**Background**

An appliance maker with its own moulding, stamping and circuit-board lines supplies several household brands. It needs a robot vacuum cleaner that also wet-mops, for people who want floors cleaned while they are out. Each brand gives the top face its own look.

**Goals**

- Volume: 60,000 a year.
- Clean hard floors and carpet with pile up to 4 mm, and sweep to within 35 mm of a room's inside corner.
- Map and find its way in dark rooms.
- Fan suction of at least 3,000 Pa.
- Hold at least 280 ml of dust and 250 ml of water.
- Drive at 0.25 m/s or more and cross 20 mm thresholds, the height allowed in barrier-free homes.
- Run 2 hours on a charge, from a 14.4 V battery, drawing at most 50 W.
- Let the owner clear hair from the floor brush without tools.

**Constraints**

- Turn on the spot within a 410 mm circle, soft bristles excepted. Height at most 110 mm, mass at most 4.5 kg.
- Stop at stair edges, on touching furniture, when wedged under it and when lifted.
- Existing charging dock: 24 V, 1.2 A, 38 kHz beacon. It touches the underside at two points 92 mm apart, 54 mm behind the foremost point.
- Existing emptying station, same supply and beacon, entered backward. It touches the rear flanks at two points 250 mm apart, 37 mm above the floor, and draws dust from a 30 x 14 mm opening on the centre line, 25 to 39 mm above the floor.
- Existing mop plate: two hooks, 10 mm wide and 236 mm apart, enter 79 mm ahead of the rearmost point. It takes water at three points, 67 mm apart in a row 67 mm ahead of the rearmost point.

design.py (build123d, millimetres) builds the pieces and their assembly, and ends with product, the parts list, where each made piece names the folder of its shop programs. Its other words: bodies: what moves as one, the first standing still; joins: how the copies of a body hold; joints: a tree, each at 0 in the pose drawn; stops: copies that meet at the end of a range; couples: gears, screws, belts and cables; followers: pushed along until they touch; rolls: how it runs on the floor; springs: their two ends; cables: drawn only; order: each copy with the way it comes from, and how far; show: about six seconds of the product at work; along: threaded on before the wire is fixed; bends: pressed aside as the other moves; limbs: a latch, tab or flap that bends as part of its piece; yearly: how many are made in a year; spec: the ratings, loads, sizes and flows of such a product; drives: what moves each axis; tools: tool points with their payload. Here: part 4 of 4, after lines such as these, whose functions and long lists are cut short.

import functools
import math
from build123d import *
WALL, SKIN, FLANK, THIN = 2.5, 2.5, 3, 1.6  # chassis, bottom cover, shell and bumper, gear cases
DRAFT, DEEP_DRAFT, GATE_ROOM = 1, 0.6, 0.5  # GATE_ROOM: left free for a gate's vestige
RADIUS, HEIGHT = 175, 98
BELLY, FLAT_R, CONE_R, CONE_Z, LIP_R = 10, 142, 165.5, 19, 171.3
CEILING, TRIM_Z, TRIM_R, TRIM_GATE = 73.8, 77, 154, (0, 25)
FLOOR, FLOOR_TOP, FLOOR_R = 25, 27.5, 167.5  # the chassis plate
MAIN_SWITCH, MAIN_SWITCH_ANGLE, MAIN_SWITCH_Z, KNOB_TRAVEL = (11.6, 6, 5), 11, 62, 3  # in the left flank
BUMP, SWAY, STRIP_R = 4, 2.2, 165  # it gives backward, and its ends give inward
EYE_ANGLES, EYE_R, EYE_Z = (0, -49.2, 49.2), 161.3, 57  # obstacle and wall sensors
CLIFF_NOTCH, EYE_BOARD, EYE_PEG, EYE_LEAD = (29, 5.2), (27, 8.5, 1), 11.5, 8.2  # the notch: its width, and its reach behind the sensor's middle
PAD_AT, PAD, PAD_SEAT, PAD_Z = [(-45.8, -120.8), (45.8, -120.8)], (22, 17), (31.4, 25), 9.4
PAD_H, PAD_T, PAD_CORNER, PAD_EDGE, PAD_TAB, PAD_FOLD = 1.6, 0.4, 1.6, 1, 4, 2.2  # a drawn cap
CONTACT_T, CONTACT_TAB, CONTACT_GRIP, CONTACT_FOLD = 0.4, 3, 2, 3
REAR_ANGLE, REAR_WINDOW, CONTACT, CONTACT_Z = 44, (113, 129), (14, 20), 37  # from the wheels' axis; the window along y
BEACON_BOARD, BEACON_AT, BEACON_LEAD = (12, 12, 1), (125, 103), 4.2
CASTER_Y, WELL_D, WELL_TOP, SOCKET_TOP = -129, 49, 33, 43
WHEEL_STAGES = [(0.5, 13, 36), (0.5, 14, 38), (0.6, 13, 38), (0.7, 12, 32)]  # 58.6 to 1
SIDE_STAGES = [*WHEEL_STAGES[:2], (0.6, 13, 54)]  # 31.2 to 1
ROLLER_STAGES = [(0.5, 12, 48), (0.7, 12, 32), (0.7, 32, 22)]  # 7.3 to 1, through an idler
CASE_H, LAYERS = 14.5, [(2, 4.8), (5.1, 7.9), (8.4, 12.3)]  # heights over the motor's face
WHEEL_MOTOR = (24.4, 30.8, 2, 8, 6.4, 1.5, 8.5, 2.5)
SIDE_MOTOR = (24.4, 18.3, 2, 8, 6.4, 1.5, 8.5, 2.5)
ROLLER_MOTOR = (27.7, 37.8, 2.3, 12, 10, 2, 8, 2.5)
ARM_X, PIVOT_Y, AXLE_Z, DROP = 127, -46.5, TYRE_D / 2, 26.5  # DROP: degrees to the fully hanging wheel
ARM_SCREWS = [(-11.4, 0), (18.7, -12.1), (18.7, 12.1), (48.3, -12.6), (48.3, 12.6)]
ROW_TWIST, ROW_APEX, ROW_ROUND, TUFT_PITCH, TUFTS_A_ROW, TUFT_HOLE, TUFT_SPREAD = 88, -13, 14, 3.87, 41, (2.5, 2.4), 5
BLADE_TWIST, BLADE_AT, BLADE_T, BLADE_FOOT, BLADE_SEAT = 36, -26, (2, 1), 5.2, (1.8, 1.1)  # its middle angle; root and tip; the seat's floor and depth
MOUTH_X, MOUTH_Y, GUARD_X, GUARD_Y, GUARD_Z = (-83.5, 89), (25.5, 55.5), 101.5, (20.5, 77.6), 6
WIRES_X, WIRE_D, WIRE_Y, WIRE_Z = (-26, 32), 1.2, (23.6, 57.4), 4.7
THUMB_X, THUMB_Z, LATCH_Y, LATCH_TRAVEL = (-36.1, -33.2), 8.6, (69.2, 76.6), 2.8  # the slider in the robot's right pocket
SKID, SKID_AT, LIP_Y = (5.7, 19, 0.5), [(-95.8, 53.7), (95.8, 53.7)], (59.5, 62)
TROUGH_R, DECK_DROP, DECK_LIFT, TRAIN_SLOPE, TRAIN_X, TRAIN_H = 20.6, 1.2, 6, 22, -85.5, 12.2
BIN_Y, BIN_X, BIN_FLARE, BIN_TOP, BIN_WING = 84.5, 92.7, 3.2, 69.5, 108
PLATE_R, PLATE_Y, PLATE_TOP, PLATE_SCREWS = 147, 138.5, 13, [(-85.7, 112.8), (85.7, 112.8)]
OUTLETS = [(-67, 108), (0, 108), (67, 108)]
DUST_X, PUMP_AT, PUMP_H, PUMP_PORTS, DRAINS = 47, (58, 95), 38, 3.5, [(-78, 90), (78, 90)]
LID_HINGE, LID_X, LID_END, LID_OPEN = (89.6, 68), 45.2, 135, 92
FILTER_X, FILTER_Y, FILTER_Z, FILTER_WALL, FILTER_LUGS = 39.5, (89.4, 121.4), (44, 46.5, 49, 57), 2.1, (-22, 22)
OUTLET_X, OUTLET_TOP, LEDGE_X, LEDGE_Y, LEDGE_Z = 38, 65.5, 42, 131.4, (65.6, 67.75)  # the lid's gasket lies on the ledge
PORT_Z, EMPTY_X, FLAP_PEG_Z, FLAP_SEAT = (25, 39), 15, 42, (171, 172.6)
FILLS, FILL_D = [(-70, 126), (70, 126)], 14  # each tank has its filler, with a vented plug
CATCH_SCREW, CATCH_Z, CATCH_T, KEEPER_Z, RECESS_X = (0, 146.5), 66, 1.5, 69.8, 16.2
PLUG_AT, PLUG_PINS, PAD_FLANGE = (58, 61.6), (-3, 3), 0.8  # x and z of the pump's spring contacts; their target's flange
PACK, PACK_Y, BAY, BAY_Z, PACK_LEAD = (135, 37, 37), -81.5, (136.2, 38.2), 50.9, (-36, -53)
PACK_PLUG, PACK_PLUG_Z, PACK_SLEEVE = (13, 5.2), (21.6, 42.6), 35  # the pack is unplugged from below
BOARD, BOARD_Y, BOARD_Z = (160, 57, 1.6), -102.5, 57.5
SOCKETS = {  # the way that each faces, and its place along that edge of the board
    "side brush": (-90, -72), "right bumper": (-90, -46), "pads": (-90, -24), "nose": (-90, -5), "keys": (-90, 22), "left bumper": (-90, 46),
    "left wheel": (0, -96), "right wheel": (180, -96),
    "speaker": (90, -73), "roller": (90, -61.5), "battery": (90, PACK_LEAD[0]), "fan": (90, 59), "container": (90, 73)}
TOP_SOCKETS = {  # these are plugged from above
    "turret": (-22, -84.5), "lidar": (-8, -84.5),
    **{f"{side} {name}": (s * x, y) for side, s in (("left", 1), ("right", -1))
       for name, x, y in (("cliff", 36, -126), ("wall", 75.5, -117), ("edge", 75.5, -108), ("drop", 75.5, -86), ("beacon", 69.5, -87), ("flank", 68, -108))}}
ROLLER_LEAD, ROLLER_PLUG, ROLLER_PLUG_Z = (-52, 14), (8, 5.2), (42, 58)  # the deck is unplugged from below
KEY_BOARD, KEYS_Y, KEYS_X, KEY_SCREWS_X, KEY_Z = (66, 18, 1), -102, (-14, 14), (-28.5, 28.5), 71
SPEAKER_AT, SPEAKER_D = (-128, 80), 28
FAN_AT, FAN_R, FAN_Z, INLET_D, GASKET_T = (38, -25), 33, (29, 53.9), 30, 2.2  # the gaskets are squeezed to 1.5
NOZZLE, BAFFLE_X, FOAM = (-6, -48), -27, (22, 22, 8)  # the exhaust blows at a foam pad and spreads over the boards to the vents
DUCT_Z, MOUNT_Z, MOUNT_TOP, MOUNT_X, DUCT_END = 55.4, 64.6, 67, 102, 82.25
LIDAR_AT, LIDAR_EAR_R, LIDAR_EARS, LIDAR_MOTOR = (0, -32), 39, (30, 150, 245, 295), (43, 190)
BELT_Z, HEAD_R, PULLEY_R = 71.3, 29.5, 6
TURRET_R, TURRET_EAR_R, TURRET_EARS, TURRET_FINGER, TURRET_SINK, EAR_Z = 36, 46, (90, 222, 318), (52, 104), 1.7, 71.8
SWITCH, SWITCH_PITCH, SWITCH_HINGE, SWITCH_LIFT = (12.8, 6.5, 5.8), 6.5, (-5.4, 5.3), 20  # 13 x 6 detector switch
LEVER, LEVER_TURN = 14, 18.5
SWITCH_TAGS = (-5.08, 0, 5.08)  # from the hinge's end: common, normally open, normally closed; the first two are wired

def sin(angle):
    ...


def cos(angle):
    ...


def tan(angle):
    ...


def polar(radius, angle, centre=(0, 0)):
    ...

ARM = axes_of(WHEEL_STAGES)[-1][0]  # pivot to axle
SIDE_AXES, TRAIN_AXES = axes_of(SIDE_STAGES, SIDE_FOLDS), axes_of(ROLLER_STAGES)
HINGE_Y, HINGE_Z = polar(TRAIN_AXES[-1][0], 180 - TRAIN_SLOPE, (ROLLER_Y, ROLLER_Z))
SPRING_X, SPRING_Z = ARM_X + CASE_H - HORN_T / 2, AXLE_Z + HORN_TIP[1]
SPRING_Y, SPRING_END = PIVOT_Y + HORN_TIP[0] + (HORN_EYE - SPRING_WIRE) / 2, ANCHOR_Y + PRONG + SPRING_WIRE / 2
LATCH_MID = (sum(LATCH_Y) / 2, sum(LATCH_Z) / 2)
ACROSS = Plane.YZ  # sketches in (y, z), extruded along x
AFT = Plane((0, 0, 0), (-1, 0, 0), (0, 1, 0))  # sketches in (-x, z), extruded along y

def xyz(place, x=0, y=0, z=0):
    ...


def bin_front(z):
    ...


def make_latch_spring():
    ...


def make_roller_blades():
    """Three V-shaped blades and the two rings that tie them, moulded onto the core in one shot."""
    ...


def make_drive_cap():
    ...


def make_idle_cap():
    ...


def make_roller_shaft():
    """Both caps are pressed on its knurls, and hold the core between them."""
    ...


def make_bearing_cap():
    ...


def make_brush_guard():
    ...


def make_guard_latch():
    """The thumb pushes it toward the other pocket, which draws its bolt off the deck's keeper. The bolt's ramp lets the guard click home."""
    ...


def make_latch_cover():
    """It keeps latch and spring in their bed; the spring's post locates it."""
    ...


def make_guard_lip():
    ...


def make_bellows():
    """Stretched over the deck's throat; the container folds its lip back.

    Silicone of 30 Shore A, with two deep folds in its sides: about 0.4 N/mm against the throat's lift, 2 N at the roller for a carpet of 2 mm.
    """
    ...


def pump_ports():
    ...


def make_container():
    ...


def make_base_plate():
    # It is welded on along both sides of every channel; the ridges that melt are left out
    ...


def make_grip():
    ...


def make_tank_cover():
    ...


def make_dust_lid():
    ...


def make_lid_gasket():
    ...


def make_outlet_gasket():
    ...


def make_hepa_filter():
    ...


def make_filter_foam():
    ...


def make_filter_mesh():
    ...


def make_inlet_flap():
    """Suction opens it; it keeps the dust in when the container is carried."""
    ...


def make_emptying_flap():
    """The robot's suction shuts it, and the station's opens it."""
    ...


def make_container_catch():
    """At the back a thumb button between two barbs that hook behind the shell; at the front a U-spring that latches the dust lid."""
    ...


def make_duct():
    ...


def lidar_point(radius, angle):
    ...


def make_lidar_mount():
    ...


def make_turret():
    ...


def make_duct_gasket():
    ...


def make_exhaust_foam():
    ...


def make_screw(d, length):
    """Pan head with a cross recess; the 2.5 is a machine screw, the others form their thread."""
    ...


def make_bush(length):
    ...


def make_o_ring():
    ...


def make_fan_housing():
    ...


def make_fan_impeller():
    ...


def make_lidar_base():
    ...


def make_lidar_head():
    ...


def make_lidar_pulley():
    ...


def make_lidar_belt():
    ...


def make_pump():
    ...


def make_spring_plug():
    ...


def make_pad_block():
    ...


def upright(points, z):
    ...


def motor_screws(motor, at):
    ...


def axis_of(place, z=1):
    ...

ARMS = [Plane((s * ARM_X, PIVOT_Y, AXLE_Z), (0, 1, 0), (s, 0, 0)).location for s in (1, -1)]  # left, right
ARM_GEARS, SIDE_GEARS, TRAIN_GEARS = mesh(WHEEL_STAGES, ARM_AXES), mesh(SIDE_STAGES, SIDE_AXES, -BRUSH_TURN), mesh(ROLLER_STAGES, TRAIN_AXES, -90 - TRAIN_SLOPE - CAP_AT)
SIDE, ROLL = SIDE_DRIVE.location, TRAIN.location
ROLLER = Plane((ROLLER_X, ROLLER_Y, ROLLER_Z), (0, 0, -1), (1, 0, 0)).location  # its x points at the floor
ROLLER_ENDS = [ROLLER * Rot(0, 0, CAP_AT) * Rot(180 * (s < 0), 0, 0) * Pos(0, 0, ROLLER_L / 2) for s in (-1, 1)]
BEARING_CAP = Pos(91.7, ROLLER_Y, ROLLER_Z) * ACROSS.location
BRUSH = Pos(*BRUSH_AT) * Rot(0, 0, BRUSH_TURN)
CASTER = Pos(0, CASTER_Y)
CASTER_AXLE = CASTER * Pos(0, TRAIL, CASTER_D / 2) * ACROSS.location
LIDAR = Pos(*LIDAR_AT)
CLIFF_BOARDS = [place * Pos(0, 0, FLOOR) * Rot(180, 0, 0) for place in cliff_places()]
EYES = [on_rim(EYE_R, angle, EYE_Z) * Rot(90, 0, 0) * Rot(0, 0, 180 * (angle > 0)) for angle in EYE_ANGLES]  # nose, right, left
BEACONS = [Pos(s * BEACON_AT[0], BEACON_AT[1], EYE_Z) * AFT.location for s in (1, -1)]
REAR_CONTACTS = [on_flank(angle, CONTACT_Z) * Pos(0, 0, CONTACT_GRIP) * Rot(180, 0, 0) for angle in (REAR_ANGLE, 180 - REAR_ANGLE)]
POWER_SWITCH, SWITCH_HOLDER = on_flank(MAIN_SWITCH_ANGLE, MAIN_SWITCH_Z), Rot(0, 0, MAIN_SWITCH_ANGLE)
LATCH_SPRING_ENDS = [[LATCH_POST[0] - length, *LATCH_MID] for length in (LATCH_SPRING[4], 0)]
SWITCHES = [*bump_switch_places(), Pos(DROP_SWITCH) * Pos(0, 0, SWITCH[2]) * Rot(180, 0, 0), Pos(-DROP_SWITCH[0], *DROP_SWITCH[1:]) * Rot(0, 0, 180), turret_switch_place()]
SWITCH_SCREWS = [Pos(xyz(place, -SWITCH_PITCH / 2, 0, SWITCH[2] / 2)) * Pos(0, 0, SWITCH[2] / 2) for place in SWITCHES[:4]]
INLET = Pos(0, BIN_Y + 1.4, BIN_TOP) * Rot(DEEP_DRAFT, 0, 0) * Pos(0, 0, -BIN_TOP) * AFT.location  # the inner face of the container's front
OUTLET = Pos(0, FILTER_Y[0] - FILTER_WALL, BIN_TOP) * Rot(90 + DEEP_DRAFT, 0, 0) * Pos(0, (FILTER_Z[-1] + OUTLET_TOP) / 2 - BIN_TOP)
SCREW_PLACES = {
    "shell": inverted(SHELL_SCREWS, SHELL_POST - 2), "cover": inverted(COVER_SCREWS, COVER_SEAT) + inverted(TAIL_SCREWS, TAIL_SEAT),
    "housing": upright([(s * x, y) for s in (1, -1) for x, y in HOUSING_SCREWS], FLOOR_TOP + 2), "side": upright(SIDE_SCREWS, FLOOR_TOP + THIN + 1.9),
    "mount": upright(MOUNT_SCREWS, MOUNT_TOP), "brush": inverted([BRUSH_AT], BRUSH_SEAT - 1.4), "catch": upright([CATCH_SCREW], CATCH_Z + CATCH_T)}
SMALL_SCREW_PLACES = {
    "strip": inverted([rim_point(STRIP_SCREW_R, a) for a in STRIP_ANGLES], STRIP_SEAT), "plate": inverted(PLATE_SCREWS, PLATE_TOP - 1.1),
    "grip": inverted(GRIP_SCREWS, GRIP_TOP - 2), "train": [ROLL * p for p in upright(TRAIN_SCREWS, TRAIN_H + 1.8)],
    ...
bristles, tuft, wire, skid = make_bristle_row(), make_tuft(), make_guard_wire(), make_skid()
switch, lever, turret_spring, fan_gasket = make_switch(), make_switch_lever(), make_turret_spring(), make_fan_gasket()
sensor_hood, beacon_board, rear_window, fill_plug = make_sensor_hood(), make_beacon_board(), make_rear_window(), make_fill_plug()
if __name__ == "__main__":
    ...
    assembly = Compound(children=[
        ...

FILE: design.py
        ROLLER * Rot(0, 0, BLADE_AT) * make_roller_blades(),  # Roller blades-1
        *[ROLLER * Rot(0, 0, ROW_APEX + angle) * bristles for angle in (0, 120, 240)],  # Bristle row
        ROLLER_ENDS[0] * make_drive_cap(),  # Drive cap-1
        ROLLER * make_roller_shaft(),  # Roller shaft-1
        ROLLER_ENDS[1] * make_idle_cap(),  # Idle cap-1
        BEARING_CAP * make_bearing_cap(),  # Bearing cap-1
        BEARING_CAP * Pos(0, 0, 0.2) * make_bush(5),  # Roller bush-1
        Location() * make_brush_guard(),  # Brush guard-1
        Location() * make_guard_latch(),  # Guard latch-1
        Pos(*LATCH_SPRING_ENDS[0]) * ACROSS.location * make_latch_spring(),  # Latch spring-1
        Location() * make_latch_cover(),  # Latch cover-1
        *[Pos(x, 0) * wire for x in WIRES_X],  # Guard wire
        Location() * make_guard_lip(),  # Guard lip-1
        *[place * skid for place in upright(SKID_AT, GUARD_Z - SKID[2])],  # Skid
        Location() * make_bellows(),  # Bellows-1
        Location() * make_container(),  # Container-1
        Location() * make_base_plate(),  # Base plate-1
        Location() * make_grip(),  # Grip-1
        Location() * make_tank_cover(),  # Tank cover-1
        Location() * make_dust_lid(),  # Dust lid-1
        Pos(0, 0, LEDGE_Z[1]) * make_lid_gasket(),  # Lid gasket-1
        OUTLET * make_outlet_gasket(),  # Outlet gasket-1
        Location() * make_hepa_filter(),  # HEPA filter-1
        Pos(0, 0, FILTER_Z[1]) * make_filter_foam(),  # Filter foam-1
        Location() * make_filter_mesh(),  # Filter mesh-1
        INLET * make_inlet_flap(),  # Inlet flap-1
        Pos(0, FLAP_SEAT[1]) * AFT.location * make_emptying_flap(),  # Emptying flap-1
        *[place * fill_plug for place in upright(FILLS, BIN_TOP + 0.5)],  # Fill plug
        Location() * make_container_catch(),  # Container catch-1
        Pos(*PUMP_AT, PLATE_TOP + 2) * make_pump(),  # Pump-1
        *[place * make_o_ring() for place in upright(pump_ports(), PLATE_TOP + 1.3)],  # Pump seal
        Pos(PLUG_AT[0], bin_front(PLUG_AT[1]), PLUG_AT[1]) * AFT.location * make_pad_block(),  # Pad block-1
        Pos(PLUG_AT[0], DUCT_END, PLUG_AT[1]) * make_spring_plug(),  # Spring plug-1
        Pos(*FAN_AT, FAN_Z[0]) * make_fan_housing(),  # Fan housing-1
        Pos(*FAN_AT, FAN_Z[0]) * make_fan_impeller(),  # Fan impeller-1
        *[Pos(*FAN_AT, z) * fan_gasket for z in (FAN_Z[0] - GASKET_T, FAN_Z[1])],  # Fan gasket
        Pos(BAFFLE_X, NOZZLE[1], FLOOR_TOP + FOAM[1] / 2 + 0.1) * Rot(0, -DEEP_DRAFT, 0) * Pos(-FOAM[1] / 2 * tan(DEEP_DRAFT), 0) * ACROSS.location * make_exhaust_foam(),  # Exhaust foam-1
        Location() * make_duct(),  # Duct-1
        Pos(0, DUCT_END, (DUCT_Z + MOUNT_TOP) / 2 + 0.8) * AFT.location * make_duct_gasket(),  # Duct gasket-1
        Location() * make_lidar_mount(),  # Lidar mount-1
        LIDAR * make_lidar_base(),  # Lidar base-1
        LIDAR * make_lidar_head(),  # Lidar head-1
        Pos(*lidar_point(*LIDAR_MOTOR)) * make_lidar_pulley(),  # Lidar pulley-1
        LIDAR * make_lidar_belt(),  # Lidar belt-1
        LIDAR * make_turret(),  # Turret-1
        *[Pos(*lidar_point(TURRET_EAR_R, angle), MOUNT_TOP) * turret_spring for angle in TURRET_EARS],  # Turret spring
        *[place * make_screw(2.9, 9.5) for places in SCREW_PLACES.values() for place in places],  # Screw
        *[place * make_screw(2.2, 6.5) for places in SMALL_SCREW_PLACES.values() for place in places],  # Small screw
        *[place * make_screw(1.7, 9.5) for place in SWITCH_SCREWS],  # Switch screw
        *[arm * place * make_screw(2.2, 13) for arm in ARMS for place in upright(ARM_SCREWS, CASE_H)],  # Arm screw
        *[arm * place * make_screw(2.5, 4) for arm in ARMS for place in motor_screws(WHEEL_MOTOR, (0, 0))],  # Motor screw
        *[SIDE * place * make_screw(2.5, 4) for place in motor_screws(SIDE_MOTOR, SIDE_AXES[-1])],  # Motor screw
        *[ROLL * place * make_screw(2.5, 4) for place in motor_screws(ROLLER_MOTOR, TRAIN_AXES[-1])],  # Motor screw
    ])


# ---------------------------------------------------------------- product
def made(name, material, finish, **more):
    return {name: {"folder": name.lower().replace(" ", "_"), "material": material, "finish": finish, **more}}


def bought(name, what, material=None, finish=None, grams=None, **more):
    extra = {"material": material, "finish": finish, "grams": grams, **more}
    return {name: {"bought": what, **{key: value for key, value in extra.items() if value}}}


def motor_unit(name, what, motor, grams, shaft_grams):
    threads = [{"male": False, "d": motor[7], "pitch": 0.45, "from": [0, s * motor[6], 0], "to": [0, s * motor[6], -3]} for s in (-1, 1)]
    return bought(name, what, "steel", "zinc steel", grams, threads=threads) | bought(f"{name} shaft", what, "steel", "steel", shaft_grams)


def copies(name, *numbers):
    return [f"{name}-{n}" for n in numbers]


def ones(*names):
    return [f"{name}-1" for name in names]

def numbered(name, groups):
    """The copies of a screw, by what they fasten."""
    count = iter(range(1, 100))
    return {key: [f"{name}-{next(count)}" for _ in places] for key, places in groups.items()}


SCREWS = numbered("Screw", SCREW_PLACES) | numbered("Small screw", SMALL_SCREW_PLACES)  # they form their threads, which lock them
BLACK, GLOSS, SMOKE, BLUE, WHITE = "#232326 plastic", "#141416 plastic", "#262c3c plastic", "#38b0f5 plastic", "white plastic"
POM, ABS = "acetal (POM)", "ABS"
LIDAR_UNIT = "triangulating lidar with DC motor and belt, 360 deg, 8 m, 5 V 2 W"
FAN_UNIT = "brushless suction motor with impeller, volute and driver, 14.4 V 25 W, 3300 Pa"
# A lever trips 1 mm into its stroke. The bumper presses it 3.2 head-on and 2.7 from the flank, the hanging wheel 4, the turret 1.7
SWITCH_UNIT = "detector switch with lever, 12.8 x 6.5 x 5.8, 30 V 0.1 A, trips at 1 +- 0.3 of its 4.4 mm stroke"
SLIDE_UNIT = "slide switch with detent, 11.6 x 6 x 5, 30 V 0.5 A"

pieces = {}
for entry in [
    *[made(name, ABS, BLACK) for name in ("Chassis", "Bottom cover", "Bumper strip", "Left wheel housing", "Right wheel housing", "Duct", "Lidar mount", "Sensor hood", "Switch holder", "Latch cover")],
    *[made(name, ABS, GLOSS) for name in ("Brush deck", "Brush guard")], made("Trim panel", "PC", GLOSS),
    *[made(name, "PC-ABS", BLACK) for name in ("Top shell", "Bumper", "Turret")],
    *[made(name, "PC-ABS", GLOSS) for name in ("Arm case", "Left arm lid", "Right arm lid")],
    *[made(name, "PC", "#120c10 plastic") for name in ("Nose window", "Side window", "Rear window", "Cliff window")],  # black to the eye, clear to infrared
    *[made(name, "PC", SMOKE) for name in ("Container", "Base plate", "Grip", "Tank cover", "Dust lid")],
    *[made(name, POM, WHITE) for name in ("Motor pinion", "Second gear", "Axle gear", "Roller pinion", "Idler gear")],
    *[made(name, "PA6", "#e8e0c8 plastic") for name in ("First gear", "Brush gear", "Roller cluster", "Roller gear")], made("Third gear", "PA6-GF30", BLACK),
    *[made(name, POM, GLOSS) for name in ("Caster fork", "Drive cap", "Idle cap", "Bearing cap", "Side gear case", "Side gear lid", "Roller gear lid", "Guard latch")],
    made("Caster roller", "PA6", BLUE), made("Container catch", POM, BLUE), made("Wheel hub", POM, BLACK), made("Tyre", "TPU", "#2c2e33 rubber"),
    made("Brush hub", "TPU", BLUE), made("Roller core", ABS, BLUE), made("Roller blades", "TPU", BLUE),
    made("Guard lip", "rubber EPDM", "#33363c rubber"), made("Skid", "felt", "#3c424a felt"), made("Bellows", "silicone", "black rubber"),
    *[made(name, "silicone", "grey rubber") for name in ("Inlet flap", "Emptying flap", "Fill plug")],
    *[made(name, "foam", "black foam") for name in ("Fan gasket", "Duct gasket", "Lid gasket", "Outlet gasket", "Battery pad")],  # closed cells
    *[made(name, "foam", "dark grey foam") for name in ("Exhaust foam", "Filter foam")],  # open cells
    *[made(name, "brass C260", "#d9cfa8 nickel", set=True) for name in ("Charging pad", "Rear contact")],
    made("Bumper spring", "stainless spring steel 301", "stainless steel", flexible=True),
    made("Guard wire", "stainless steel 304", "stainless steel", set=True), made("Roller shaft", "stainless steel 304", "stainless steel"), made("Gear bush", "sintered bronze", "bronze"),
    *[made(name, "cold-heading steel C10C", "zinc steel") for name in ("Axle", "Caster stem")],
    *[made(name, "spring steel", "steel") for name in ("Wheel spring", "Turret spring", "Latch spring")],
    *[made(name, "FR4", "green") for name in ("Main board", "Key board", "Sensor board", "Nose board", "Beacon board")],
    motor_unit("Wheel motor", "brushed DC motor 370, 14.4 V 5 W, 5600 rpm, knurled shaft, with Hall encoder", WHEEL_MOTOR, 54, 3),
    motor_unit("Side motor", "brushed DC motor 320, 14.4 V 2 W, 7000 rpm, knurled shaft", SIDE_MOTOR, 30, 0.7),
    motor_unit("Roller motor", "brushed DC motor 385, 14.4 V 15 W, 10000 rpm, knurled shaft", ROLLER_MOTOR, 75, 1.7),
    bought("Fan housing", FAN_UNIT, "PBT", "black plastic", 150), bought("Fan impeller", FAN_UNIT, "PBT", "grey plastic", 25),
    bought("Lidar base", LIDAR_UNIT, "ABS", "black plastic", 115), bought("Lidar head", LIDAR_UNIT, "ABS", "#4a4e55 plastic", 75),
    bought("Lidar pulley", LIDAR_UNIT, "acetal", "black plastic", 2), bought("Lidar belt", "round drive belt 2 mm, endless, 200 long", "polyurethane", "black rubber", 0.7, flexible=True),
    bought("Battery", "lithium-ion pack 14.4 V 6800 mAh, eight 18650 cells of 3400 mAh, with protection board and thermistor", "PVC", "#1f7ae0 plastic", 410),
    bought("Battery plug", "wire-to-wire plug and snap-in panel socket, 3 poles, 15 A", "PA6", "yellow plastic", 3), bought("Pump seal", "ORING 3x1", "rubber EPDM", "black rubber"),
    bought("Roller plug", "wire-to-wire plug and snap-in panel socket, 2 poles, 3 A", "PA6", "white plastic", 1),
    bought("Main switch", SLIDE_UNIT, "pbt", "black plastic", 0.6), bought("Main switch knob", SLIDE_UNIT, "acetal", "black plastic", 0.1),
    bought("Pump", "miniature diaphragm water pump 5 V 0.6 W, with check valve", "POM", "white plastic", 18),
    bought("Speaker", "voice speaker, 28 mm round, 8 ohm 0.5 W", "steel", "zinc steel", 6),
    bought("Switch", SWITCH_UNIT, "pbt", "black plastic", 0.5), bought("Switch lever", SWITCH_UNIT, "stainless steel 301", "stainless steel", 0.1),
    bought("Spring plug", "spring-pin connector, 2 poles, 3 A", "PA6", "black plastic", 2), bought("Pad block", "target block for spring pins, 2 poles, 3 A", "PA6", "gold", 1),
    bought("HEPA filter", "pleated HEPA filter cartridge 79 x 32 x 8, with foam edge seal", "PP", "white plastic", 12), bought("Filter mesh", "nylon mesh prefilter in a frame with four lugs, 79 x 32", "nylon", "dark grey plastic", 4),
    bought("Key foam", "conductive foam pad 11 x 6", "foam", "grey foam", 0.1),
    bought("Tuft", "nylon bristle tuft, 41 long", "nylon", "#c9cbcd plastic", 0.3), bought("Bristle row", f"nylon bristle 0.15, {TUFTS_A_ROW} tufts with their anchor wires", "nylon", "#0c0d12 plastic", 2.5, flexible=True),
    bought("Axle bush", "sintered bronze bush 5 x 9 x 8", "sintered bronze", "bronze", 2.3), bought("Roller bush", "sintered bronze bush 5 x 9 x 5", "sintered bronze", "bronze", 1.4),
    bought("Gear pin", "ISO2338 2x14"), bought("Caster pin", "ISO2338 2.5x32"), bought("Caster clip", "DIN6799 3.2"), bought("Motor screw", "ISO7045 M2.5x4"),  # it has a patch of thread lock
    *[bought(name, f"TAPPING {size}", finish="blackened steel") for name, size in (("Screw", "2.9x9.5"), ("Small screw", "2.2x6.5"), ("Arm screw", "2.2x13"), ("Switch screw", "1.7x9.5"))],
]:
    pieces |= entry

X, Y, Z, MX, MY, MZ = [1, 0, 0], [0, 1, 0], [0, 0, 1], [-1, 0, 0], [0, -1, 0], [0, 0, -1]
bodies, joints, couples, joins, order = {"body": ["Chassis-1"]}, [], [], [], []


def hinge(name, on, members, place, axis=None, **more):
    bodies[name] = members
    joints.append({"name": name, "type": "hinge", "on": on, "moves": name, "at": xyz(place), "axis": axis or axis_of(place), **more})


def slide(name, members, at, axis, travel, on="body", **more):
    bodies[name] = members
    joints.append({"name": name, "type": "slide", "on": on, "moves": name, "at": at, "axis": axis, "range": [0, travel], **more})


def gear_train(output, on, frame, places, stages, gears, shaft, axis):
    """Hinges and meshes from the output gear back to the motor; gears: one copy on each axis."""
    names = [output, *[f"{output} gear {k}" for k in range(len(stages) - 1, 0, -1)], f"{output} rotor"]
    for k, (_, small, large) in enumerate(stages[::-1], 1):
        hinge(names[k], on, [gears[k], shaft] if k == len(stages) else [gears[k]], frame * places[k] * Pos(0, 0, 6), axis)
        couples.append({"follows": names[k], "drive": names[k - 1], "ratio": -large / small, "between": [gears[k], gears[k - 1]]})
    joins.append([gears[-1], shaft, "press"])


def put(members, way=None, travel=40, **more):
    step = {"put": [members] if isinstance(members, str) else members, **more}
    return step | {"from": way, "travel": travel} if way else step


def group(name, *steps):
    order.append({"group": name, "steps": list(steps)})


springs, stops, followers, drives = [], [], [], []
CATCH_TURN, LATCH_TURN = 5.5, 7.5  # degrees that free the container and its lid
for n, side, s, arm in ((1, "left", 1, ARMS[0]), (2, "right", -1, ARMS[1])):
    case, lid, housing, motor, shaft = f"Arm case-{n}", f"{side.title()} arm lid-1", f"{side.title()} wheel housing-1", f"Wheel motor-{n}", f"Wheel motor shaft-{n}"
    hub, tyre_, axle_, bush = (f"{name}-{n}" for name in ("Wheel hub", "Tyre", "Axle", "Axle bush"))
    gears = [f"{name}-{n}" for name in ("Axle gear", "Third gear", "Second gear", "First gear", "Motor pinion")]
    pins, face_screws, lid_screws = copies("Gear pin", *range(3 * n - 2, 3 * n + 1)), copies("Motor screw", 2 * n - 1, 2 * n), copies("Arm screw", *range(5 * n - 4, 5 * n + 1))
    out, inward = [s, 0, 0], [-s, 0, 0]
    hinge(f"{side} arm", "body", [case, lid, motor, bush, *pins, *face_screws, *lid_screws], arm, MX, range=[0, DROP], lifted=True, holds_by="load")  # the robot's weight holds it at its upper stop, against the spring
    hinge(f"{side} wheel", f"{side} arm", [hub, tyre_, axle_, gears[0]], arm * Pos(ARM, 0, -10), X)
    gear_train(f"{side} wheel", f"{side} arm", arm, ARM_GEARS, WHEEL_STAGES, gears, shaft, X)
    joins += [[bush, case, "press"], [axle_, hub, "press"], [axle_, gears[0], "press"], [tyre_, hub, "overmould"]]
    springs.append({"copy": f"Wheel spring-{n}", "from": [f"{side} arm", [s * SPRING_X, SPRING_Y, SPRING_Z]], "to": ["body", [s * SPRING_X, SPRING_END, SPRING_Z]]})
    stops += [{"joint": f"{side} arm", "at": 0, "between": [case, housing]}, {"joint": f"{side} arm", "at": DROP, "between": [lid, housing]}]
    drives.append({"joint": f"{side} wheel", "by": [motor, shaft], "rated": 0.15, "peak": 0.55, "speed": 490})
    group(f"{side} wheel", put(hub), put(tyre_, in_place="poured"))  # injected round the hub in its mould
    group(f"{side} arm", put(case), put(bush, inward, 12), put(pins, out, 16), put([motor, shaft], inward, 20), put(face_screws, out, 14), *[put(gears[k], out, 16) for k in (4, 3, 2, 0, 1)],
          put(lid, out, 12), put(lid_screws, out, 16), put(f"@{side} wheel", inward, 14), put(axle_, inward, 32))
    group(f"{side} housing", put(housing), put([f"Switch-{n + 2}", f"Switch lever-{n + 2}"], Z, 10), put(f"Switch screw-{n + 2}", Z, 12))

ROWS, WIRES, TUFTS = copies("Bristle row", 1, 2, 3), copies("Guard wire", 1, 2), copies("Tuft", 1, 2, 3)
WINDOWS, SKIDS, CONTACTS, SEALS = ["Nose window-1", *copies("Side window", 1, 2)], copies("Skid", 1, 2), copies("Rear contact", 1, 2), copies("Pump seal", 1, 2)
REAR_WINDOWS, PLUGS, FORWARD_BOARDS = copies("Rear window", 1, 2), copies("Fill plug", 1, 2), [*copies("Sensor board", 5, 6), "Nose board-1"]
hinge("caster", "body", ones("Caster fork", "Caster stem", "Caster clip", "Caster pin"), CASTER * Pos(0, 0, WELL_TOP + 5))
hinge("caster roller", "caster", ones("Caster roller"), CASTER_AXLE)
hinge("side brush", "body", [*ones("Brush gear", "Brush hub"), *TUFTS, *SCREWS["brush"]], BRUSH * Pos(0, 0, FLOOR), Z)
gear_train("side brush", "body", SIDE, SIDE_GEARS, SIDE_STAGES, ["Brush gear-1", "Second gear-3", "First gear-3", "Motor pinion-3"], "Side motor shaft-1", Z)
hinge("deck", "body", [*ones("Brush deck", "Roller gear lid", "Roller motor", "Bearing cap", "Roller bush", "Gear bush", "Brush guard", "Guard lip", "Latch cover"), *WIRES, *SKIDS, *copies("Gear pin", 9, 10), *copies("Motor screw", 7, 8),
                       *SCREWS["train"], *SCREWS["latch"]],
      Pos(0, HINGE_Y, HINGE_Z), X, range=[-DECK_DROP, DECK_LIFT], lifted=True, holds_by="load")  # it rides on its bristles, and a carpet lifts it; only its drop needs the robot lifted
hinge("roller", "deck", [*ones("Roller core", "Roller blades", "Roller shaft", "Drive cap", "Idle cap", "Roller gear"), *ROWS], ROLLER, X)  # it sweeps backward, over the lip into the throat
gear_train("roller", "deck", ROLL, TRAIN_GEARS, ROLLER_STAGES, ones("Roller gear", "Idler gear", "Roller cluster", "Roller pinion"), "Roller motor shaft-1", X)
slide("guard latch", ones("Guard latch"), [THUMB_X[1], *LATCH_MID], X, LATCH_TRAVEL, on="deck")
springs.append({"copy": "Latch spring-1", "from": ["guard latch", LATCH_SPRING_ENDS[0]], "to": ["deck", LATCH_SPRING_ENDS[1]]})
hinge("fan", "body", ones("Fan impeller"), Pos(*FAN_AT, FAN_Z[0] + 4))
hinge("lidar", "body", ones("Lidar head"), LIDAR * Pos(0, 0, BELT_Z))
hinge("lidar rotor", "body", ones("Lidar pulley"), Pos(*lidar_point(*LIDAR_MOTOR), BELT_Z))
couples.append({"follows": "lidar rotor", "drive": "lidar", "between": ["Lidar pulley-1", "Lidar head-1"], "belt": "Lidar belt-1"})
slide("bumper", [*ones("Bumper", "Bumper strip"), *WINDOWS, *SCREWS["strip"]], [0, -RADIUS, EYE_Z], Y, BUMP)
slide("main switch", ones("Main switch knob"), xyz(POWER_SWITCH), [-v for v in axis_of(POWER_SWITCH * Rot(0, 90, 0))], KNOB_TRAVEL, holds_by=ones("Main switch knob", "Main switch"))
slide("turret", ones("Turret"), [*LIDAR_AT, CEILING], MZ, TURRET_SINK)
slide("container", [*ones("Container", "Base plate", "Grip", "Tank cover", "Inlet flap", "Emptying flap", "Container catch", "Lid gasket", "Pump", "Pad block"), *PLUGS, *SEALS, *SCREWS["catch"], *SCREWS["plate"], *SCREWS["grip"]],
      [0, 120, BIN_TOP], Y, 100, comes_out=True, after={"catch": CATCH_TURN}, holds_by=["Container catch-1", "Top shell-1"])
hinge("dust lid", "container", ones("Dust lid", "Outlet gasket", "HEPA filter", "Filter foam", "Filter mesh"), Pos(0, *LID_HINGE), X, range=[0, LID_OPEN],
      after={"catch": CATCH_TURN, "container": 100, "latch": LATCH_TURN}, holds_by=ones("Container catch", "Dust lid"))
for n, (place, pusher) in enumerate(zip(SWITCHES, ones("Bumper", "Bumper", "Left arm lid", "Right arm lid", "Turret")), 1):
    hinge(f"switch {n}", "body", [f"Switch lever-{n}"], place * Pos(*SWITCH_HINGE, SWITCH[2] / 2), axis_of(place, -1), range=[0, LEVER_TURN])
    followers.append({"joint": f"switch {n}", "between": [f"Switch lever-{n}", pusher], "toward": -1})

drives += [{"joint": "side brush", "by": ones("Side motor", "Side motor shaft"), "rated": 0.03, "peak": 0.15, "speed": 1200},
           {"joint": "roller", "by": ones("Roller motor", "Roller motor shaft"), "rated": 0.06, "peak": 0.2, "speed": 7200},
           {"joint": "fan", "by": ones("Fan housing", "Fan impeller"), "rated": 0.011, "peak": 0.02, "speed": 102000},
           {"joint": "lidar", "by": ones("Lidar base", "Lidar pulley"), "rated": 0.003, "peak": 0.015, "speed": 1800}]
springs += [{"copy": f"Turret spring-{n}", "from": ["body", [*lidar_point(TURRET_EAR_R, a), MOUNT_TOP]], "to": ["turret", [*lidar_point(TURRET_EAR_R, a), EAR_Z]]} for n, a in enumerate(TURRET_EARS, 1)]
stops += [{"joint": joint, "at": at, "between": ones(*between)} for joint, at, *between in (
    ("bumper", 0, "Bumper", "Chassis"), ("bumper", BUMP, "Bumper", "Chassis"), ("turret", 0, "Turret", "Top shell"), ("turret", TURRET_SINK, "Turret", "Lidar mount"),
    ("deck", -DECK_DROP, "Brush deck", "Bottom cover"), ("deck", DECK_LIFT, "Brush deck", "Chassis"), ("container", 0, "Container", "Chassis"),
    ("dust lid", LID_OPEN, "Dust lid", "Tank cover"), ("guard latch", 0, "Guard latch", "Brush guard"), ("guard latch", LATCH_TRAVEL, "Guard latch", "Brush guard"))]
joins += [[f"{a}-1", f"{b}-1", how] for a, b, how in (
    ("Trim panel", "Top shell", "glue"), ("Speaker", "Chassis", "glue"), ("Battery pad", "Chassis", "glue"), ("Caster stem", "Caster fork", "press"), ("Caster pin", "Caster fork", "snap"),
    *[(cap, "Roller shaft", "press") for cap in ("Drive cap", "Idle cap")], ("Roller bush", "Bearing cap", "press"), ("Gear bush", "Brush deck", "press"), ("Roller blades", "Roller core", "overmould"), ("Guard lip", "Brush guard", "glue"),
    ("Bellows", "Chassis", "snap"), ("Base plate", "Container", "weld"), ("Tank cover", "Container", "weld"), ("Filter mesh", "Dust lid", "snap"), ("Lid gasket", "Tank cover", "glue"), ("Outlet gasket", "Dust lid", "glue"),
    ("Inlet flap", "Container", "snap"), ("Emptying flap", "Container", "snap"), ("Pad block", "Container", "glue"),
    ("Battery plug", "Chassis", "snap"), ("Roller plug", "Chassis", "snap"), ("Duct", "Lidar mount", "weld"), ("Duct gasket", "Duct", "glue"), ("Exhaust foam", "Chassis", "glue"))]
for members, holder, how in (
        (WINDOWS, "Bumper-1", "glue"), (REAR_WINDOWS, "Top shell-1", "glue"), (PLUGS, "Tank cover-1", "snap"),
        (copies("Charging pad", 1, 2), "Chassis-1", "stake"), (CONTACTS, "Top shell-1", "stake"), (copies("Key foam", 1, 2), "Key board-1", "glue"),
        (TUFTS, "Brush hub-1", "overmould"), (copies("Fan gasket", 1, 2), "Fan housing-1", "glue"),
        (ROWS, "Roller core-1", "press"), (WIRES, "Brush guard-1", "stake"), (SKIDS, "Brush guard-1", "glue")):
    joins += [[member, holder, how] for member in members]
joins += [[f"Sensor hood-{n}", board, "glue"] for n, board in enumerate(FORWARD_BOARDS, 5)]

for n in (1, 2, 3, 4):
    group(f"cliff {n}", put(f"Cliff window-{n}"), put(f"Sensor hood-{n}", Z, 8), put(f"Sensor board-{n}", Z, 8))
for n, (board, place) in enumerate(zip(FORWARD_BOARDS, EYES[1:] + EYES[:1]), 5):
    group(f"eye {n}", put(board), put(f"Sensor hood-{n}", axis_of(place), 8))
group("caster roller", put("Caster roller-1"), put("Caster pin-1", X, 30))
group("caster", put("Caster fork-1"), put("Caster stem-1", MZ, 40), put("@caster roller", MZ, 30))
group("side motor", put("Side gear case-1"), put(ones("Side motor", "Side motor shaft"), Z, 12), put(copies("Motor screw", 5, 6), MZ, 16), put("Motor pinion-3", MZ, 16))
group("side brush", put(TUFTS), put("Brush hub-1", in_place="poured"))  # injected round the tufts in its mould
group("roller", put("Roller core-1"), put("Roller blades-1", in_place="poured"),  # injected round the core in its mould
      *[put(row, in_place="threaded") for row in ROWS],  # the tufting machine sets one tuft after the other
      put("Drive cap-1", MX, 12), put("Roller shaft-1", X, 180), put("Idle cap-1", X, 22))
group("bearing cap", put("Bearing cap-1"), put("Roller bush-1", MX, 8))
group("roller with cap", put("@roller"), put("@bearing cap", X, 10))
group("roller motor", put(ones("Roller motor", "Roller motor shaft")), put("Roller pinion-1", MX, 14))
group("guard", put("Brush guard-1"), put(WIRES, MZ, 8), put("Guard lip-1", MZ, 8), put(SKIDS, MZ, 5))
group("deck", put("Brush deck-1"), put([*copies("Gear pin", 9, 10), "Gear bush-1"], MX, 16), put("@roller motor", X, 16), put(copies("Motor screw", 7, 8), MX, 16),
      *[put(gear, MX, 18) for gear in ones("Roller cluster", "Idler gear", "Roller gear")], put("Roller gear lid-1", MX, 8), put(SCREWS["train"], MX, 10),
      put("@roller with cap", turn={"at": xyz(ROLLER_ENDS[0], z=8.8), "axis": Y, "angle": 9}, path=[[6, 0, -0.95], [0, 0, -40]]),
      put("@guard", turn={"at": [0, 17.2, BELLY + SKIN + 1.85], "axis": MX, "angle": 22}, path=[[0, 2.4, -0.95], [0, 0, -30]]),
      put("Guard latch-1", Z, 45), put("Latch spring-1", Z, 40), put("Latch cover-1", Z, 40), put(SCREWS["latch"], Z, 40))
group("dust lid", put("Dust lid-1"), put("Outlet gasket-1", MY, 5), *[put(layer, MZ, 20) for layer in ones("HEPA filter", "Filter foam", "Filter mesh")])
group("lid and cover", put("Tank cover-1"), put("Lid gasket-1", Z, 6), put("@dust lid", turn={"at": [0, *LID_HINGE], "axis": X, "angle": 90}, path=[[0, 0, -55]]))
group("container", put("Container-1"), put("Base plate-1", MZ, 8), put(SCREWS["plate"], MZ, 10), put("Grip-1", MZ, 12), put(SCREWS["grip"], MZ, 14), put(SEALS, Z, 60), put("Pump-1", Z, 60),
      put("Pad block-1", MY, 8), put("Inlet flap-1", path=[[0, 6, 0], [0, 0, 50]]), put("Emptying flap-1", Y, 10), put("@lid and cover", Z, 30), put([*PLUGS, "Container catch-1"], Z, 16), put(SCREWS["catch"], Z, 12))
group("lidar", put(ones("Lidar base", "Lidar head", "Lidar pulley")), put("Lidar belt-1", in_place="wound"))  # it is stretched over the pulleys
group("lidar mount", put("Lidar mount-1"), put(ones("Duct", "Spring plug"), MZ, 12), put("Duct gasket-1", Y, 5), put(["Switch-5", "Switch lever-5"], Z, 14),
      put("@lidar", Z, 25), put(SCREWS["lidar"], Z, 30))  # its lead is plugged in here, while the underside is open
group("fan", put(ones("Fan housing", "Fan impeller")), put("Fan gasket-1", MZ, 5), put("Fan gasket-2", Z, 5))
group("key board", put("Key board-1"), put(copies("Key foam", 1, 2), Z, 6))
group("top", put("Top shell-1"), put("@key board", MZ, 16), put(SCREWS["keys"], MZ, 10), put(ones("Main switch", "Main switch knob"), axis_of(POWER_SWITCH, -1), 10),
      put("Switch holder-1", MZ, 40), put(SCREWS["holder"], MZ, 10),
      *[step for window, contact, place, way in zip(REAR_WINDOWS, CONTACTS, REAR_CONTACTS, (X, MX)) for step in (put(window, way, 12), put(contact, axis_of(place, -1), 10))], put("Trim panel-1", Z, 25))
group("bumper", put("Bumper-1"), put(WINDOWS, MY, 12))
order += [
    # The chassis lies on its back
    put("Chassis-1"), *[put(f"@cliff {n}", MZ, 22) for n in (1, 2, 3, 4)], put(SCREWS["cliff"], MZ, 16), put(copies("Charging pad", 1, 2), MZ, 10), put("@caster", MZ, 40), put("Caster clip-1", MX, 8),
    # It stands upright, and all that goes in from above lies by its own weight until it is screwed
    put("Speaker-1", Z, 12), *[put([f"Switch-{n}", f"Switch lever-{n}"], Z, 10) for n in (1, 2)], put(copies("Switch screw", 1, 2), Z, 12), put(ones("Battery plug", "Roller plug"), Z, 16),
    put("Bumper spring-1", Z, 30), put(SCREWS["leaf"], Z, 12),
    *[step for side in ("left", "right") for step in (put(f"@{side} arm", Z, 75), put(f"@{side} housing", Z, 50))], put(SCREWS["housing"], Z, 50), put(copies("Wheel spring", 1, 2), Z, 12),
    put("Side gear lid-1", Z, 40), put(copies("Gear pin", 7, 8), Z, 30), *[put(gear, Z, 50) for gear in ("Brush gear-1", "Second gear-3", "First gear-3")], put("@side motor", Z, 40), put(SCREWS["side"], Z, 40),
    *[put(f"@eye {n}", Z, 14) for n in (5, 6, 7)], put(copies("Beacon board", 1, 2), Z, 14), put("@fan", Z, 40), put("Exhaust foam-1", Z, 30),
    put("Main board-1", Z, 20), put(SCREWS["board"], Z, 14), put("@lidar mount", Z, 25), put(SCREWS["mount"], Z, 14),
    put(copies("Turret spring", 1, 2, 3), Z, 10), put("Turret-1", Z, 30), put("@top", Z, 80),
    # It is turned over in the nest that holds the shell, and stays so
    put(SCREWS["shell"], MZ, 60), put("@bumper", path=[[0, 0, 4], [0, -60, 0], [0, 0, 70]]), put("Bumper strip-1", MZ, 20), put(SCREWS["strip"], MZ, 20),
    put("@deck", MZ, 50), put("Bellows-1", Y, 20), put("Battery pad-1", MZ, 45), put("Battery-1", MZ, 45), put("Bottom cover-1", MZ, 40), put(SCREWS["cover"], MZ, 25),
    put("@side brush", MZ, 15), put(SCREWS["brush"], MZ, 15), put("@container", Y, 100)]

# Rails. Pack: 14.4 V, 3.5 A running, behind its protection board and a 6.3 A fuse; the main switch works a MOSFET that parts it from all but the charger.
# Dock: 24 V 1.2 A at the front pads or the rear contacts, each behind a diode of its own, and a resettable fuse. The BQ24610 charges by itself,
# also a flat pack or with the switch off: 0.2 A to 12.4 V, 1.3 A to 16.8 V, and draws 1.1 A at most.
# 5 V 2 A: buck converter, from pack or dock. 3.3 V 0.8 A: linear regulator. Each part has its own plug:
#   left, right wheel   DRV8871 bridge, limited to 0.7 A, which spares the teeth; Hall encoder on the same socket
#   roller              BUK9832 MOSFET with freewheel diode; by its shunt it is cut at 2.6 A, or after 2 s over 1.4 A
#   side brush          MOSFET and diode; by its shunt it is cut at 0.3 A, and a resettable fuse backs that up
#   fan                 14.4 V 1.8 A to its own driver, PWM in, speed out
#   lidar               switched 5 V, off in standby; its motor on a MOSFET, serial data to the mapping module
#   container           pump, 5 V, on a MOSFET
#   cliff, edge, wall   infrared sensors; nose: obstacle sensor and two beacon receivers; beacon: the receivers at the back
#   bumper, drop, turret: their switches; flank: a rear contact, and on the left the main switch; keys: two touch keys; speaker: amplifier
# There is no brake and no stop button: the controller cuts the drives on cliff, bump, pressed turret, wheel drop, held-back wheels, overcurrent or a touch of either key, and so does the main switch.
cables = []
RED, DARK = "red plastic", "black plastic"
POWER, RIBBON, YELLOW = (RED, DARK), (WHITE, "grey plastic"), ("yellow plastic", DARK)
PLUG_Z = BOARD_Z + BOARD[2] + 2.4


def socket_at(name):
    """The middle of a socket's mouth on the main board's edge."""
    facing, along = SOCKETS[name]
    return (along, BOARD_Y + sin(facing) * BOARD[1] / 2) if facing % 180 else (cos(facing) * BOARD[0] / 2, along)


def lead(d, finish, points, start, end, on="body", to=None, terminals=None):
    """A cable through the points; start and end: its directions there; to: the body on which it ends.

    With two finishes it is a pair of cores side by side, which may part at the end for two terminals.
    """
    points = [Vector(p) for p in points]
    ways = [way.normalized() for way in (Vector(start), *[(b - a).normalized() + (c - b).normalized() for a, b, c in zip(points, points[1:], points[2:])], Vector(end))]
    owners, sides = [on] * (len(points) - 1) + [to or on], [(ways[0].cross(Vector(Z)) if abs(ways[0].Z) < 0.9 else ways[0].cross(ways[1])).normalized()]
    for way in ways[1:]:
        sides.append((sides[-1] - way * sides[-1].dot(way)).normalized())
    for colour, shift in zip(finish, (-0.52 * d, 0.52 * d)) if isinstance(finish, tuple) else [(finish, 0)]:
        core = [p + side * shift for p, side in zip(points, sides)]
        if terminals:
            core[-1] = max(map(Vector, terminals), key=lambda p: shift * p.dot(sides[-1]))
        cables.append({"d": d, "finish": colour, "through": [[body, [round(v, 2) for v in p], [round(v, 3) for v in way]] for body, p, way in zip(owners, core, ways)]})


def plugged(name, offset, d, finish, points, end, to=None, terminals=None, depth=1):
    """A cable from a socket of the main board; offset: its place along the socket; depth: how far it reaches into its plug."""
    facing, (x, y) = SOCKETS[name][0], socket_at(name)
    mouth = (x + offset, y) if facing % 180 else (x, y + offset)
    lead(d, finish, [(*polar(-depth, facing, mouth), PLUG_Z), *points], (cos(facing), sin(facing), 0), end, to=to, terminals=terminals)


def topped(name, d, finish, points, end, terminals=None, high=5, offset=0):
    """A cable from a socket that is plugged from above; high: the top of its plug; offset: its place along the socket. It arches toward its first point."""
    x, y, z, bend = TOP_SOCKETS[name][0], TOP_SOCKETS[name][1] + offset, BOARD_Z + BOARD[2] + high, 3.3 * d
    way = (Vector(points[0][:2]) - Vector(x, y)).normalized()
    lead(d, finish, [(x, y, z), (x + bend * way.X, y + bend * way.Y, z + bend), *points], Z, end, terminals=terminals)


def flipped(s, points):
    return [(s * x, y, z) for x, y, z in points]

for side, s, n in (("left", 1, 0), ("right", -1, 1)):
    wheel, tail = f"{side} wheel", -WHEEL_MOTOR[1] - 3.7
    cliffs, eye, bump = CLIFF_BOARDS[1 - n::2], EYES[2 - n], SWITCHES[1 - n]
    topped(f"{side} cliff", 0.9, RIBBON, [*flipped(s, [(39, -135, 63), (40.5, -146, 50), (40.4, -150.3, 34)]), xyz(cliffs[0], EYE_LEAD - 0.5)], MZ)
    tags = [xyz(bump, x, -4.5, 2.9 + 0.6 * s) for x in SWITCH_TAGS[:2]]
    plugged(f"{side} bumper", 0, 0.9, YELLOW, [*flipped(s, [(48, -140.5, 60), (59, -145.5, 56), (78, -137.5, 50), (86.5, -131, 41)]), tags[0]], MZ, terminals=tags)
    topped(f"{side} wall", 0.9, RIBBON, [*flipped(s, [(85, -121, 65), (95, -120.5, 64), (105, -114.5, 62.6), (111.5, -107.5, 58.4)]), xyz(eye, EYE_LEAD)], axis_of(eye))
    topped(f"{side} edge", 0.9, RIBBON, [*flipped(s, [(85, -108.5, 65.3), (98, -108, 65.3), (112, -97, 62), (126, -83, 57), (138, -73.5, 47), (140, -70.8, 34)]), xyz(cliffs[1], EYE_LEAD - 0.5)], MZ)
    topped(f"{side} drop", 0.9, YELLOW, flipped(s, [(85, -82.5, 65.3), (97, -76, 63), (108, -60, 60), (116, -34, 59.3), (124, -24.8, 59.1), (130.5, -24.6, 59)]), (s, -0.2, 0),
           flipped(s, [(130.3, -25.8, 59), (135.4, -25.3, 59)]))
    topped(f"{side} beacon", 0.9, RIBBON, [*flipped(s, [(70, -77, 66.5), (76, -67, 63), (88, -52, 61.5), (98, -20, 61.5), (99, 45, 62), (106, 76, 62), (121, 92, 61.5)]), xyz(BEACONS[n], 0, BEACON_LEAD)], Y)
    # The leads to the shell lie loose round the wheel housings, so that it can be lifted and set aside
    outboard = flipped(s, [(76, -102, 69.5), (85, -96, 65.4), (104, -88, 64.8), (128, -76, 64.8), (143.2, -60.5, 64.8), (149, -36, 64.8), (150.5, 0, 64.8)])
    beside = [(x + 1, y - 2.4, z) for x, y, z in outboard[:4]] + outboard[4:] if s > 0 else outboard  # on the left the main switch's pair runs beside it
    topped(f"{side} flank", 1.2, DARK if s > 0 else RED, [*beside, *flipped(s, [(149, 32, 64.8), (143, 64, 64.5), (129, 85, 64.6), (119, 93, 64), (114.5, 99, 57), (115.5, 108, 46)]),
                                                         xyz(REAR_CONTACTS[n], CONTACT[0] / 2 - 0.6, 0, CONTACT_GRIP + CONTACT_T)], axis_of(REAR_CONTACTS[n], -1), high=8, offset=-2 if s > 0 else 0)
    if s > 0:
        tags = [xyz(POWER_SWITCH, x, 0, -MAIN_SWITCH[2] - 3.5) for x in (0, 3)]
        topped("left flank", 0.9, YELLOW, [*outboard[:4], (143, -60.5, 62.3), (149.5, -36, 62.3), (153, -2, 62.5), (152.8, 14, 64.4), (153, 25, 64.6), (156.3, 30, 64), tags[0]], axis_of(POWER_SWITCH), tags, 8, offset=1)
    plugged(wheel, -2, 0.9, RIBBON, [*flipped(s, [(89, -92, 62), (93, -62, 58), (88, -42, 51), (88.2, -38, 43)]), xyz(ARMS[n], 8.4, 0, tail - 3.4)], MZ, f"{side} arm",
            [xyz(ARMS[n], x, 0, tail - 3.25) for x in (7.9, 8.9)])  # encoder
    plugged(wheel, 2, 1.4, RED, [*flipped(s, [(87.5, -86, 61), (89, -64, 58), (91.5, -49, 53)]), xyz(ARMS[n], 0, s * WHEEL_MOTOR[0] / 3, tail)], MZ, f"{side} arm")
    plugged(wheel, 4, 1.4, DARK, [*flipped(s, [(85, -85, 60), (86, -64, 50), (88.3, -56, 36), (89.5, -52.5, 28.5)]), xyz(ARMS[n], 0, -s * WHEEL_MOTOR[0] / 3, tail)], (s, 1, 0), f"{side} arm")
    pad_x, pad_y = PAD_AT[1 - n]
    down = [(s * 34, pad_y - 1, 28), (pad_x - s * (PAD[0] / 2 + 1.1), pad_y, PAD_Z + CONTACT_GRIP + PAD_T)]
    plugged("pads", 1.25 * s, 1.4, RED if s > 0 else DARK, [*([(-20, -138.5, 59), (-9, -141, 52), (12, -136, 49), (29, -127, 42)] if s > 0 else [(-25.5, -139, 59), (-28, -142, 50), (-33.5, -131, 40)]), *down], MZ)
    terminal = xyz(SIDE, SIDE_AXES[-1][0], SIDE_AXES[-1][1] + s * SIDE_MOTOR[0] / 3, -SIDE_MOTOR[1] - 3)
    plugged("side brush", -s, 1.2, RED if s > 0 else DARK, [*([(-74.3, -133.7, 61.6), (-78.6, -134.9, 61.7), (-85, -129.5, 62.6)] if s > 0 else [(-75.5, -136, 61.5), (-83, -132, 61.5), (-87, -122, 63.5), (-90, -110, 64)]), terminal], (-1, 1, 0))
    terminal = xyz(ROLL, TRAIN_AXES[-1][0], s * ROLLER_MOTOR[0] / 3, -ROLLER_MOTOR[1] - 3)
    x, y = ROLLER_LEAD[0] + 1.5 * s, ROLLER_LEAD[1]
    plugged("roller", 1.25 * s, 1.3, RED if s > 0 else DARK, [(-60 + 1.5 * s, -50, 61), (x - 7, -24, 61), (x - 1, y - 13, 62.4), (x, y - 4.6, 62.8), (x, y, ROLLER_PLUG_Z[1])], MZ, depth=6)
    slack = [(x - 3, y, 35 - s), (-72, y, 33 - s), (-77 - s, y - 1, 26), (-70, y - 3, 20.5 + s), (-52, y - 7, 19.5 + s), (-43.5 + 1.2 * s, 2 + s, 23 + 4 * s)]
    lead(1.3, RED if s > 0 else DARK, [(x, y, ROLLER_PLUG_Z[0]), *slack, *([(-42.4, 4, 38)] if terminal[2] > HINGE_Z else []), terminal], MZ, MY, to="deck")
    plugged("speaker", -s, 1, RED if s > 0 else DARK, [(-76 - s, -30, 61), (-94 - s, 42, 59), (-108 - s, 64 + s, 57), (-122, 77 + 3 * s, 44), (SPEAKER_AT[0] + 3, SPEAKER_AT[1] + 3 * s, FLOOR_TOP + 5)], MZ)
    lead(1, RED if s > 0 else DARK, [(PLUG_AT[0] + 3 * s, bin_front(PLUG_AT[1]) + 2.4, PLUG_AT[1]), (PUMP_AT[0] + 2.4 + 1.3 * s, PUMP_AT[1] - 3, 59.5), (PUMP_AT[0] + 3 + s, PUMP_AT[1], PLATE_TOP + 2 + PUMP_H)], Y, MZ, "container")
plugged("nose", 0, 0.9, RIBBON, [(-2, -146, 59.5), xyz(EYES[0], EYE_LEAD)], MY)
loop = [(19, -138, 62), (8, -142, 64), (-16, -142, 65), (-25, -147.5, 65), (-17, -153, 65), (12, -153, 66.5), (25, -145, 68), (23, -130, 68.6)]  # for lifting the shell
plugged("keys", 0, 0.9, RIBBON, [*loop, (22, -120, 67), (22, -112.5, 66.4), (22, KEYS_Y - 7, KEY_Z - KEY_BOARD[2])], Z)
plugged("battery", 0, 1.7, POWER, [(PACK_LEAD[0], PACK_LEAD[1] - 10, 60), (PACK_LEAD[0], PACK_LEAD[1] - 2, 52), (*PACK_LEAD, PACK_PLUG_Z[1])], MZ, depth=6)
lead(1.7, POWER, [(PACK_LEAD[0], PACK_Y + PACK[1] / 2 - 3.6, 14.3), (PACK_LEAD[0], PACK_LEAD[1] - 7.2, 14.2), (PACK_LEAD[0], PACK_LEAD[1] - 2.1, 16.2), (*PACK_LEAD, PACK_PLUG_Z[0])], Y, Z)
topped("lidar", 0.9, RIBBON, [(-6, -76.5, 64), (-2, -70, 61.5), (4, -62, 60), (-3, -56, 60.5), (-13, -53, 62), (lidar_point(20, 215)[0], lidar_point(20, 215)[1] - 2.25, MOUNT_TOP - 4.4)], Y)
topped("turret", 0.9, YELLOW, [(-22.5, -76.5, 64), (-24, -68, 60.5), (-24, -30, 58.8), (-22.5, 6, 57.3), xyz(SWITCHES[4], 0, -4.6, SWITCH[2] / 2)], Y,
        terminals=[xyz(SWITCHES[4], x, -4.6, SWITCH[2] / 2) for x in SWITCH_TAGS[:2]])
plugged("fan", 0, 1.4, POWER, [(60, -63, 59.8), (60, -57, 52.5), (*polar(FAN_R, -53, FAN_AT), 44)], (-0.3, 0.6, -1), terminals=[(*polar(FAN_R, a, FAN_AT), 44) for a in (-55, -51)])
plugged("container", 0, 1, POWER, [(76, -50, 61), (77.5, 26, 60.5), (73, 53, 61), (60.5, 64, PLUG_AT[1]), (PLUG_AT[0], DUCT_END - 8, PLUG_AT[1])], Y)

TURNS = {"side brush": 1200, "roller": 7200, "lidar": 1800, "fan": 7200}


def cleaning(time, seconds, **moves):
    return {"move": {joint: round(rate * time) for joint, rate in TURNS.items()} | moves, "seconds": seconds, "steady": True}


product = {
    "name": "Robot vacuum cleaner", "yearly": 60000, "pieces": pieces, "bodies": bodies, "joins": joins, "joints": joints, "stops": stops, "couples": couples, "followers": followers,
    "springs": springs, "drives": drives, "cables": cables, "order": order,
    "bends": [ones("Bumper spring", "Bumper"), *[ones("Bellows", other) for other in ("Brush deck", "Brush guard", "Guard latch", "Container")],
              # The rest are seals, drawn at their free size, which the container and its lid squeeze as they shut
              ones("Duct gasket", "Container"), ones("Lid gasket", "Dust lid"), ones("Outlet gasket", "Container")],
    "limbs": [{"name": "catch", "of": "Container catch-1", "box": [[-15, 151, 60], [15, 176, 81]], "at": [0, 151, CATCH_Z + CATCH_T / 2], "axis": MX, "range": [0, 6]},
              {"name": "latch", "of": "Container catch-1", "box": [[-6, 135, 59.6], [6, 139.5, 73]], "at": [0, 138.2, 59.6], "axis": MX, "range": [0, 8]}],
    "rolls": {"along": MY, "wheels": [["left wheel", "Tyre-1"], ["right wheel", "Tyre-2"], ["caster roller", "Caster roller-1"]]},
    "tools": [{"on": "Container-1", "at": [0, 120, 40], "payload_kg": 0.35}],  # full of water and dust
    "show": [{"light": True, "seconds": 0.3}, cleaning(1.2, 1.2, roll=330, deck=DECK_LIFT), cleaning(2.4, 1.2, roll=660, deck=0), cleaning(2.7, 0.3, roll=670, bumper=BUMP),
             cleaning(3.3, 0.6, roll=620, bumper=0, caster=180), cleaning(4.2, 0.9, roll=400),
             {"move": {"catch": CATCH_TURN}, "seconds": 0.3}, {"move": {"container": 100}, "seconds": 0.8}, {"move": {"latch": LATCH_TURN}, "seconds": 0.2}, {"move": {"dust lid": LID_OPEN}, "seconds": 0.6}],
    "spec": {"size": [None, 2 * RADIUS, HEIGHT], "grams": 3800, "volts": 14.4, "watts": 50, "run_hours": 2,
             "flows": [{"of": "air", "in": [10, BIN_Y + 10, MOUNT_Z - 3], "out": [*FAN_AT, FAN_Z[1] - 2], "bore": 5},
                       {"of": "water", "in": [PUMP_AT[0] + PUMP_PORTS, PUMP_AT[1], PLATE_TOP - 0.7], "out": [*OUTLETS[1], BELLY + 0.7], "bore": 1}]},
}
